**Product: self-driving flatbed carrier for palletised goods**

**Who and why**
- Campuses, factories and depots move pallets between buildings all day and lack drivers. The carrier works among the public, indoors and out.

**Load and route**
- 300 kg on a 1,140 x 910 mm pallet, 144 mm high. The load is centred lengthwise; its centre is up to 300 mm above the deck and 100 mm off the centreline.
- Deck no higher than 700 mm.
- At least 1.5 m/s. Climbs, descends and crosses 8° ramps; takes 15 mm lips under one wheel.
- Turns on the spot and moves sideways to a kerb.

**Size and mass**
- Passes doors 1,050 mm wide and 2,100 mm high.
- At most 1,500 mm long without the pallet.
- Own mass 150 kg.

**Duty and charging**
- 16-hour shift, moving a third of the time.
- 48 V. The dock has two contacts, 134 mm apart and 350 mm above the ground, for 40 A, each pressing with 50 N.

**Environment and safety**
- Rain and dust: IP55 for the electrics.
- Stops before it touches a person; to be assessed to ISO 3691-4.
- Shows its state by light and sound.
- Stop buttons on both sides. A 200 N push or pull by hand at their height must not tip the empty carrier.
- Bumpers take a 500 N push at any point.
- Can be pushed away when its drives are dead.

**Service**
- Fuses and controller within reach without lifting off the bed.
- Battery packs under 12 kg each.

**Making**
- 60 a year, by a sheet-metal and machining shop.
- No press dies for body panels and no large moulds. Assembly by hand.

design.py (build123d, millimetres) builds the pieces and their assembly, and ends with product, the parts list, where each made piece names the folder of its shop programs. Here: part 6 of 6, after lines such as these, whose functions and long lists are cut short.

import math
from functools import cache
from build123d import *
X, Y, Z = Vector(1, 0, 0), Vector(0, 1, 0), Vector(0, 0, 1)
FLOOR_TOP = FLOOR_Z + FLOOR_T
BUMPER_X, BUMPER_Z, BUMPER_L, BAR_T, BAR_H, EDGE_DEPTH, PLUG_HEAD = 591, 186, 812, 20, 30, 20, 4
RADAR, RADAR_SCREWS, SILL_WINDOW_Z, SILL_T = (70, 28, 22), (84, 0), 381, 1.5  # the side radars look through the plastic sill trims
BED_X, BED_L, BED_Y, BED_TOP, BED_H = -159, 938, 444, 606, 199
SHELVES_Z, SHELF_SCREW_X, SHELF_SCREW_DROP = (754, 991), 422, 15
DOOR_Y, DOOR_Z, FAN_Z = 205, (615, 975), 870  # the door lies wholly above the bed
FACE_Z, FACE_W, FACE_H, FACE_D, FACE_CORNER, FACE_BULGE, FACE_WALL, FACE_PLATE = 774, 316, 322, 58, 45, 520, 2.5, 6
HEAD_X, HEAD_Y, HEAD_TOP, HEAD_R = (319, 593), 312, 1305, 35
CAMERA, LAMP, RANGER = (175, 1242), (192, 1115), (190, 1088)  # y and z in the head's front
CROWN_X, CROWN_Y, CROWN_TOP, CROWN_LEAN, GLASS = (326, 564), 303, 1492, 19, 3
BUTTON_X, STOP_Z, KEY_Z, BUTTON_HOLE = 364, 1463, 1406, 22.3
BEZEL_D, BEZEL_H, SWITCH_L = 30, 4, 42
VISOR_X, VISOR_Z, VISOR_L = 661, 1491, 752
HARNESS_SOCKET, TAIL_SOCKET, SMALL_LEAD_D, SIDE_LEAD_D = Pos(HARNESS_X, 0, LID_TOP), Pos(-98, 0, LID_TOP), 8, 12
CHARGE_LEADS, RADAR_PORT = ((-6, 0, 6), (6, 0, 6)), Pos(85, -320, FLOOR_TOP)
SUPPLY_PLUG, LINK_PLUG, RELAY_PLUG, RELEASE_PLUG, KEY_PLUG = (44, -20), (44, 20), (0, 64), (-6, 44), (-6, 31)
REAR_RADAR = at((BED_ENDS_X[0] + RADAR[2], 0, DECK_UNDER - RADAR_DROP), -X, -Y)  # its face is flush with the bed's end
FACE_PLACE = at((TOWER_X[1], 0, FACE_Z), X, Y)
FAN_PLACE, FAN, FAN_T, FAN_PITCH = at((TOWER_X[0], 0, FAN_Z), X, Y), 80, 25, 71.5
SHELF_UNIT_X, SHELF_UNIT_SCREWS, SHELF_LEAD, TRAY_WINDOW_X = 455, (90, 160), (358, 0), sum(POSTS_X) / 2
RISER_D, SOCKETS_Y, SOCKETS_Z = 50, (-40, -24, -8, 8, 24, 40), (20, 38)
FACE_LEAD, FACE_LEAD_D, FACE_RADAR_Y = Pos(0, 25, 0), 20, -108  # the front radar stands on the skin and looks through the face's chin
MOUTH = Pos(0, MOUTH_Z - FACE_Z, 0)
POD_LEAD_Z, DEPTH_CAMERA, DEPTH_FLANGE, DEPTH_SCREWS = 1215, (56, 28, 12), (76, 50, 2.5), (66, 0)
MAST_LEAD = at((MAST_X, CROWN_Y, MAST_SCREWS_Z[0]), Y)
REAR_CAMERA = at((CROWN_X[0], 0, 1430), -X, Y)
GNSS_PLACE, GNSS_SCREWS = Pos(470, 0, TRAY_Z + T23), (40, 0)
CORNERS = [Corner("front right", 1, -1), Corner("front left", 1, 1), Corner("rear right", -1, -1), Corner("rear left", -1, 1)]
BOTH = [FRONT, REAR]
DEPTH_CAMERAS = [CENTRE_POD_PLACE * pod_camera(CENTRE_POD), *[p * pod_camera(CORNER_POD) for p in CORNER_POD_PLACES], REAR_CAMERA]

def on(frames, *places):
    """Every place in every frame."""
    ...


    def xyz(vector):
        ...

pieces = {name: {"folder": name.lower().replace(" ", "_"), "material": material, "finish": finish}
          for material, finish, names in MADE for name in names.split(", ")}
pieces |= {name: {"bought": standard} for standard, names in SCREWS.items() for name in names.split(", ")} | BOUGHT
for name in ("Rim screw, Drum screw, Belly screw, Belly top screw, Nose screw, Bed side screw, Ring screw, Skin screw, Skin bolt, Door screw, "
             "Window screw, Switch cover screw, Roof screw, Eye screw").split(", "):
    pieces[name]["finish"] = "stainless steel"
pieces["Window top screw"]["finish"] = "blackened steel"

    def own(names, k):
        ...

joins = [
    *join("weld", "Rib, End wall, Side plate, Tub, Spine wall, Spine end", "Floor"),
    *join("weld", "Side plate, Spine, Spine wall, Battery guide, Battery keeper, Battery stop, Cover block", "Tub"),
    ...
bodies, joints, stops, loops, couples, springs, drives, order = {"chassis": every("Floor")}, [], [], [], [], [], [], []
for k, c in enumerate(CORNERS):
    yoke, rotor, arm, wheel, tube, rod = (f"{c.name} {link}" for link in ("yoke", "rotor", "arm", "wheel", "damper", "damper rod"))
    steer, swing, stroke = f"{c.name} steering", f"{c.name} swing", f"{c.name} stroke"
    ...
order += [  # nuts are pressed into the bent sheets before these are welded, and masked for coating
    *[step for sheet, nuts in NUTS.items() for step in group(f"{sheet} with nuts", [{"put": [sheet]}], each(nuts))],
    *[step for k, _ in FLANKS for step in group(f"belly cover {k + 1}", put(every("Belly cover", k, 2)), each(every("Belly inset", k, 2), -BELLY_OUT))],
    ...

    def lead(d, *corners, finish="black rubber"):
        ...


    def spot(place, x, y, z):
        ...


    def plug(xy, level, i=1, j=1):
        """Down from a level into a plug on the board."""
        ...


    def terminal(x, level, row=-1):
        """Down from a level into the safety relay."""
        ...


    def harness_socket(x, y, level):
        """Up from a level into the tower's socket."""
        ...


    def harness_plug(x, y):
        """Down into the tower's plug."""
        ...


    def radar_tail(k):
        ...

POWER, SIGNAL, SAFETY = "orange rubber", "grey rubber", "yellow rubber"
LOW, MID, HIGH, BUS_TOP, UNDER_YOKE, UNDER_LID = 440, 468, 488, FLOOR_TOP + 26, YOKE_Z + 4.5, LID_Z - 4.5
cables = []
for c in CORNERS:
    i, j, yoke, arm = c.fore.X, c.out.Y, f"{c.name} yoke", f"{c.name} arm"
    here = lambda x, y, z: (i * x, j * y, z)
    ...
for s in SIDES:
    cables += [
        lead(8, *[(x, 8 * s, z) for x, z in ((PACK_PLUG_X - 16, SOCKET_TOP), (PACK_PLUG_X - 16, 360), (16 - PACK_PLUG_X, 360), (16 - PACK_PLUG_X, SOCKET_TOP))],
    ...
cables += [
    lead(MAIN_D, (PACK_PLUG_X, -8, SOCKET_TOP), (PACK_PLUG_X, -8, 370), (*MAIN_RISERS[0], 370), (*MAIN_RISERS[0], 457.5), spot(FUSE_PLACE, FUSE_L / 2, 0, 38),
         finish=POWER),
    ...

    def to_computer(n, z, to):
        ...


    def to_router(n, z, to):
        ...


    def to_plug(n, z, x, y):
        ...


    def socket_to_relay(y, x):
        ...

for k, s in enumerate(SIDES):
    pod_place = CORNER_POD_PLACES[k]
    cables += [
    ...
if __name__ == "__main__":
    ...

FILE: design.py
    cables += [
        lead(3, spot(DEPTH_CAMERAS[0], 14, 0, -DEPTH_CAMERA[2]), (HEAD_X[1] + 12, 0, POD_LEAD_Z), (500, 0, POD_LEAD_Z), *to_computer(10, 1160, 8), finish=SIGNAL),
        lead(3, spot(REAR_CAMERA, 0, 0, -DEPTH_CAMERA[2]), *to_computer(14, REAR_CAMERA.position.Z, 9), finish=SIGNAL),
        lead(3, *[(x, y, RANGER[1]) for x, y in ((HEAD_X[1] - 20, 0), (535, 0), (535, 4 - RANGER[0]), (HEAD_X[1] - 20, 4 - RANGER[0]))], finish=SIGNAL),
        lead(3, GNSS_PLACE.position, GNSS_PLACE.position - Z * 60, *to_router(11, 1270, 2)),
        lead(3, MAST_LEAD.position, MAST_LEAD.position - Y * 50, *to_router(15, 1290, 3)),
        lead(3, spot(FACE_PLACE * MOUTH, 0, 18, FACE_PLATE + 12), spot(FACE_PLACE, 0, 20, FACE_PLATE + 12), spot(FACE_PLACE, 0, 20, -44)),
        lead(3, spot(FAN_PLACE, 30, -FAN / 2, 18), spot(FAN_PLACE, 30, -FAN / 2 - 30, 18), (390, 56, FAN_Z - FAN / 2 - 30)),
        lead(4, *[(SHELF_UNIT_X, y, SHELVES_Z[shelf] + SOCKETS_Z[0]) for y, shelf in ((94, 1), (150, 1), (150, 0), (104, 0))], finish=SIGNAL),
        lead(4, *plug(LINK_PLUG, MID - 2)[::-1], (120, 32, MID - 2), (330, 28, MID - 8), *harness_socket(9, 0, MID - 8), finish=SIGNAL),
        lead(4, *harness_plug(9, 0)[::-1], (SHELF_UNIT_X, -150, 700), *[(SHELF_UNIT_X, y, SHELVES_Z[0] + SOCKETS_Z[0]) for y in (-150, -104)], finish=SIGNAL),
        lead(4, (BUTTON_X, CROWN_Y - SWITCH_L, STOP_Z + 4), (BUTTON_X, SWITCH_L - CROWN_Y, STOP_Z + 4), finish=SAFETY),
        lead(4, (BUTTON_X, SWITCH_L - CROWN_Y, STOP_Z - 4), (BUTTON_X, -235, STOP_Z - 4), (BUTTON_X, -235, KEY_Z + 4),
             (BUTTON_X, SWITCH_L - CROWN_Y, KEY_Z + 4), finish=SAFETY),
        lead(4, (BUTTON_X, SWITCH_L - CROWN_Y, KEY_Z - 4), (BUTTON_X + 10, -230, KEY_Z - 4), (BUTTON_X + 10, -20, HEAD_TOP), *to_plug(9, 1250, -9, -3),
             finish=SAFETY),
        lead(4, *socket_to_relay(-3, 8), finish=SAFETY),
        lead(4, (BUTTON_X - 6, SWITCH_L - CROWN_Y, KEY_Z), (BUTTON_X - 6, -215, KEY_Z), (BUTTON_X - 6, -40, HEAD_TOP), *to_plug(5, 1250, 7, 8)),
        lead(4, *harness_socket(7, 8, MID)[::-1], (340, 14, MID + 3), (100, 20, MID + 3), *plug(KEY_PLUG, MID + 3)),
        lead(3, (VISOR_X + BAR_T, 0, VISOR_Z), (650, 0, VISOR_Z), (600, 0, VISOR_Z - 4), (515, 100, VISOR_Z - 4), (500, 100, 1440),
             *to_plug(13, 1280, -9, 3), finish=SAFETY),
        lead(3, *socket_to_relay(3, 16), finish=SAFETY),
    ]
    right_port, left_port = ([spot(place, 0, 0, z - FLOOR_TOP) for z in (SILL_WINDOW_Z, level)] for place, level in zip(on(BOTH, RADAR_PORT), (450, MID)))
    cables += [lead(4, *way, finish=SAFETY) for way in (
        (radar_tail(0), *right_port, (110, -270, 450), (110, 160, 450), (85, 221, MID), *terminal(40, MID, 1)),
        (radar_tail(1), *left_port, (-85, 240, MID), *terminal(-40, MID, 1)),
        (radar_tail(2), spot(REAR_RADAR, 72, 0, 14), (-520, -92, 552), *[spot(TAIL_SOCKET, 3, y, z) for y, z in ((-92, 53), (0, 53), (0, 12))]),
        (spot(TAIL_SOCKET, 3, 0, -12), spot(TAIL_SOCKET, 3, 0, -35), (-95, 205, MID - 4), *terminal(-25, MID - 4, 1)),
        (radar_tail(3), *[spot(FACE_PLACE, x, y, z) for x, y, z in ((56, FACE_RADAR_Y, 14), (56, 30, 20), (0, 30, 20), (0, 30, -24), (130, 30, -24))],
         (440, 185, 790), (440, 185, 700), *harness_plug(7, -8)),
        (*harness_socket(7, -8, MID - 4)[::-1], (75, -8, MID - 4), (75, 205, MID - 4), *terminal(25, MID - 4, 1)),
    )]

    # ------------------------------------------------------------ the product

    def steered(*angles):
        return {f"{c.name} steering": angle for c, angle in zip(CORNERS, angles)}

    product = {
        "name": "Autonomous pallet carrier",
        "yearly": 60,
        "pieces": pieces, "bodies": bodies, "joins": joins, "joints": joints, "stops": stops, "loops": loops, "couples": couples,
        "springs": springs, "drives": drives, "cables": cables, "order": order,
        "rolls": {"along": xyz(X), "wheels": [[f"{c.name} wheel", *own("Tyre", k)] for k, c in enumerate(CORNERS)]},
        "tools": [{"on": "Bed deck-1", "at": [BED_X, 0, BED_TOP], "payload_kg": 300}],
        "carries": [{"on": ["Bed deck-1"], "newtons": 2950}],
        "show": [{"light": True, "seconds": 0.5}, {"move": {"roll": 900}, "seconds": 2},
                 {"move": steered(55, -55, -55, 55), "seconds": 1.2}, {"move": steered(-90, 90, 90, -90), "seconds": 1.2},
                 {"move": steered(0, 0, 0, 0), "seconds": 1}, {"move": {"roll": 0}, "seconds": 1.5}],
        "spec": {"grams": 150000, "volts": 48, "ip": 55, "run_hours": 16},
    }
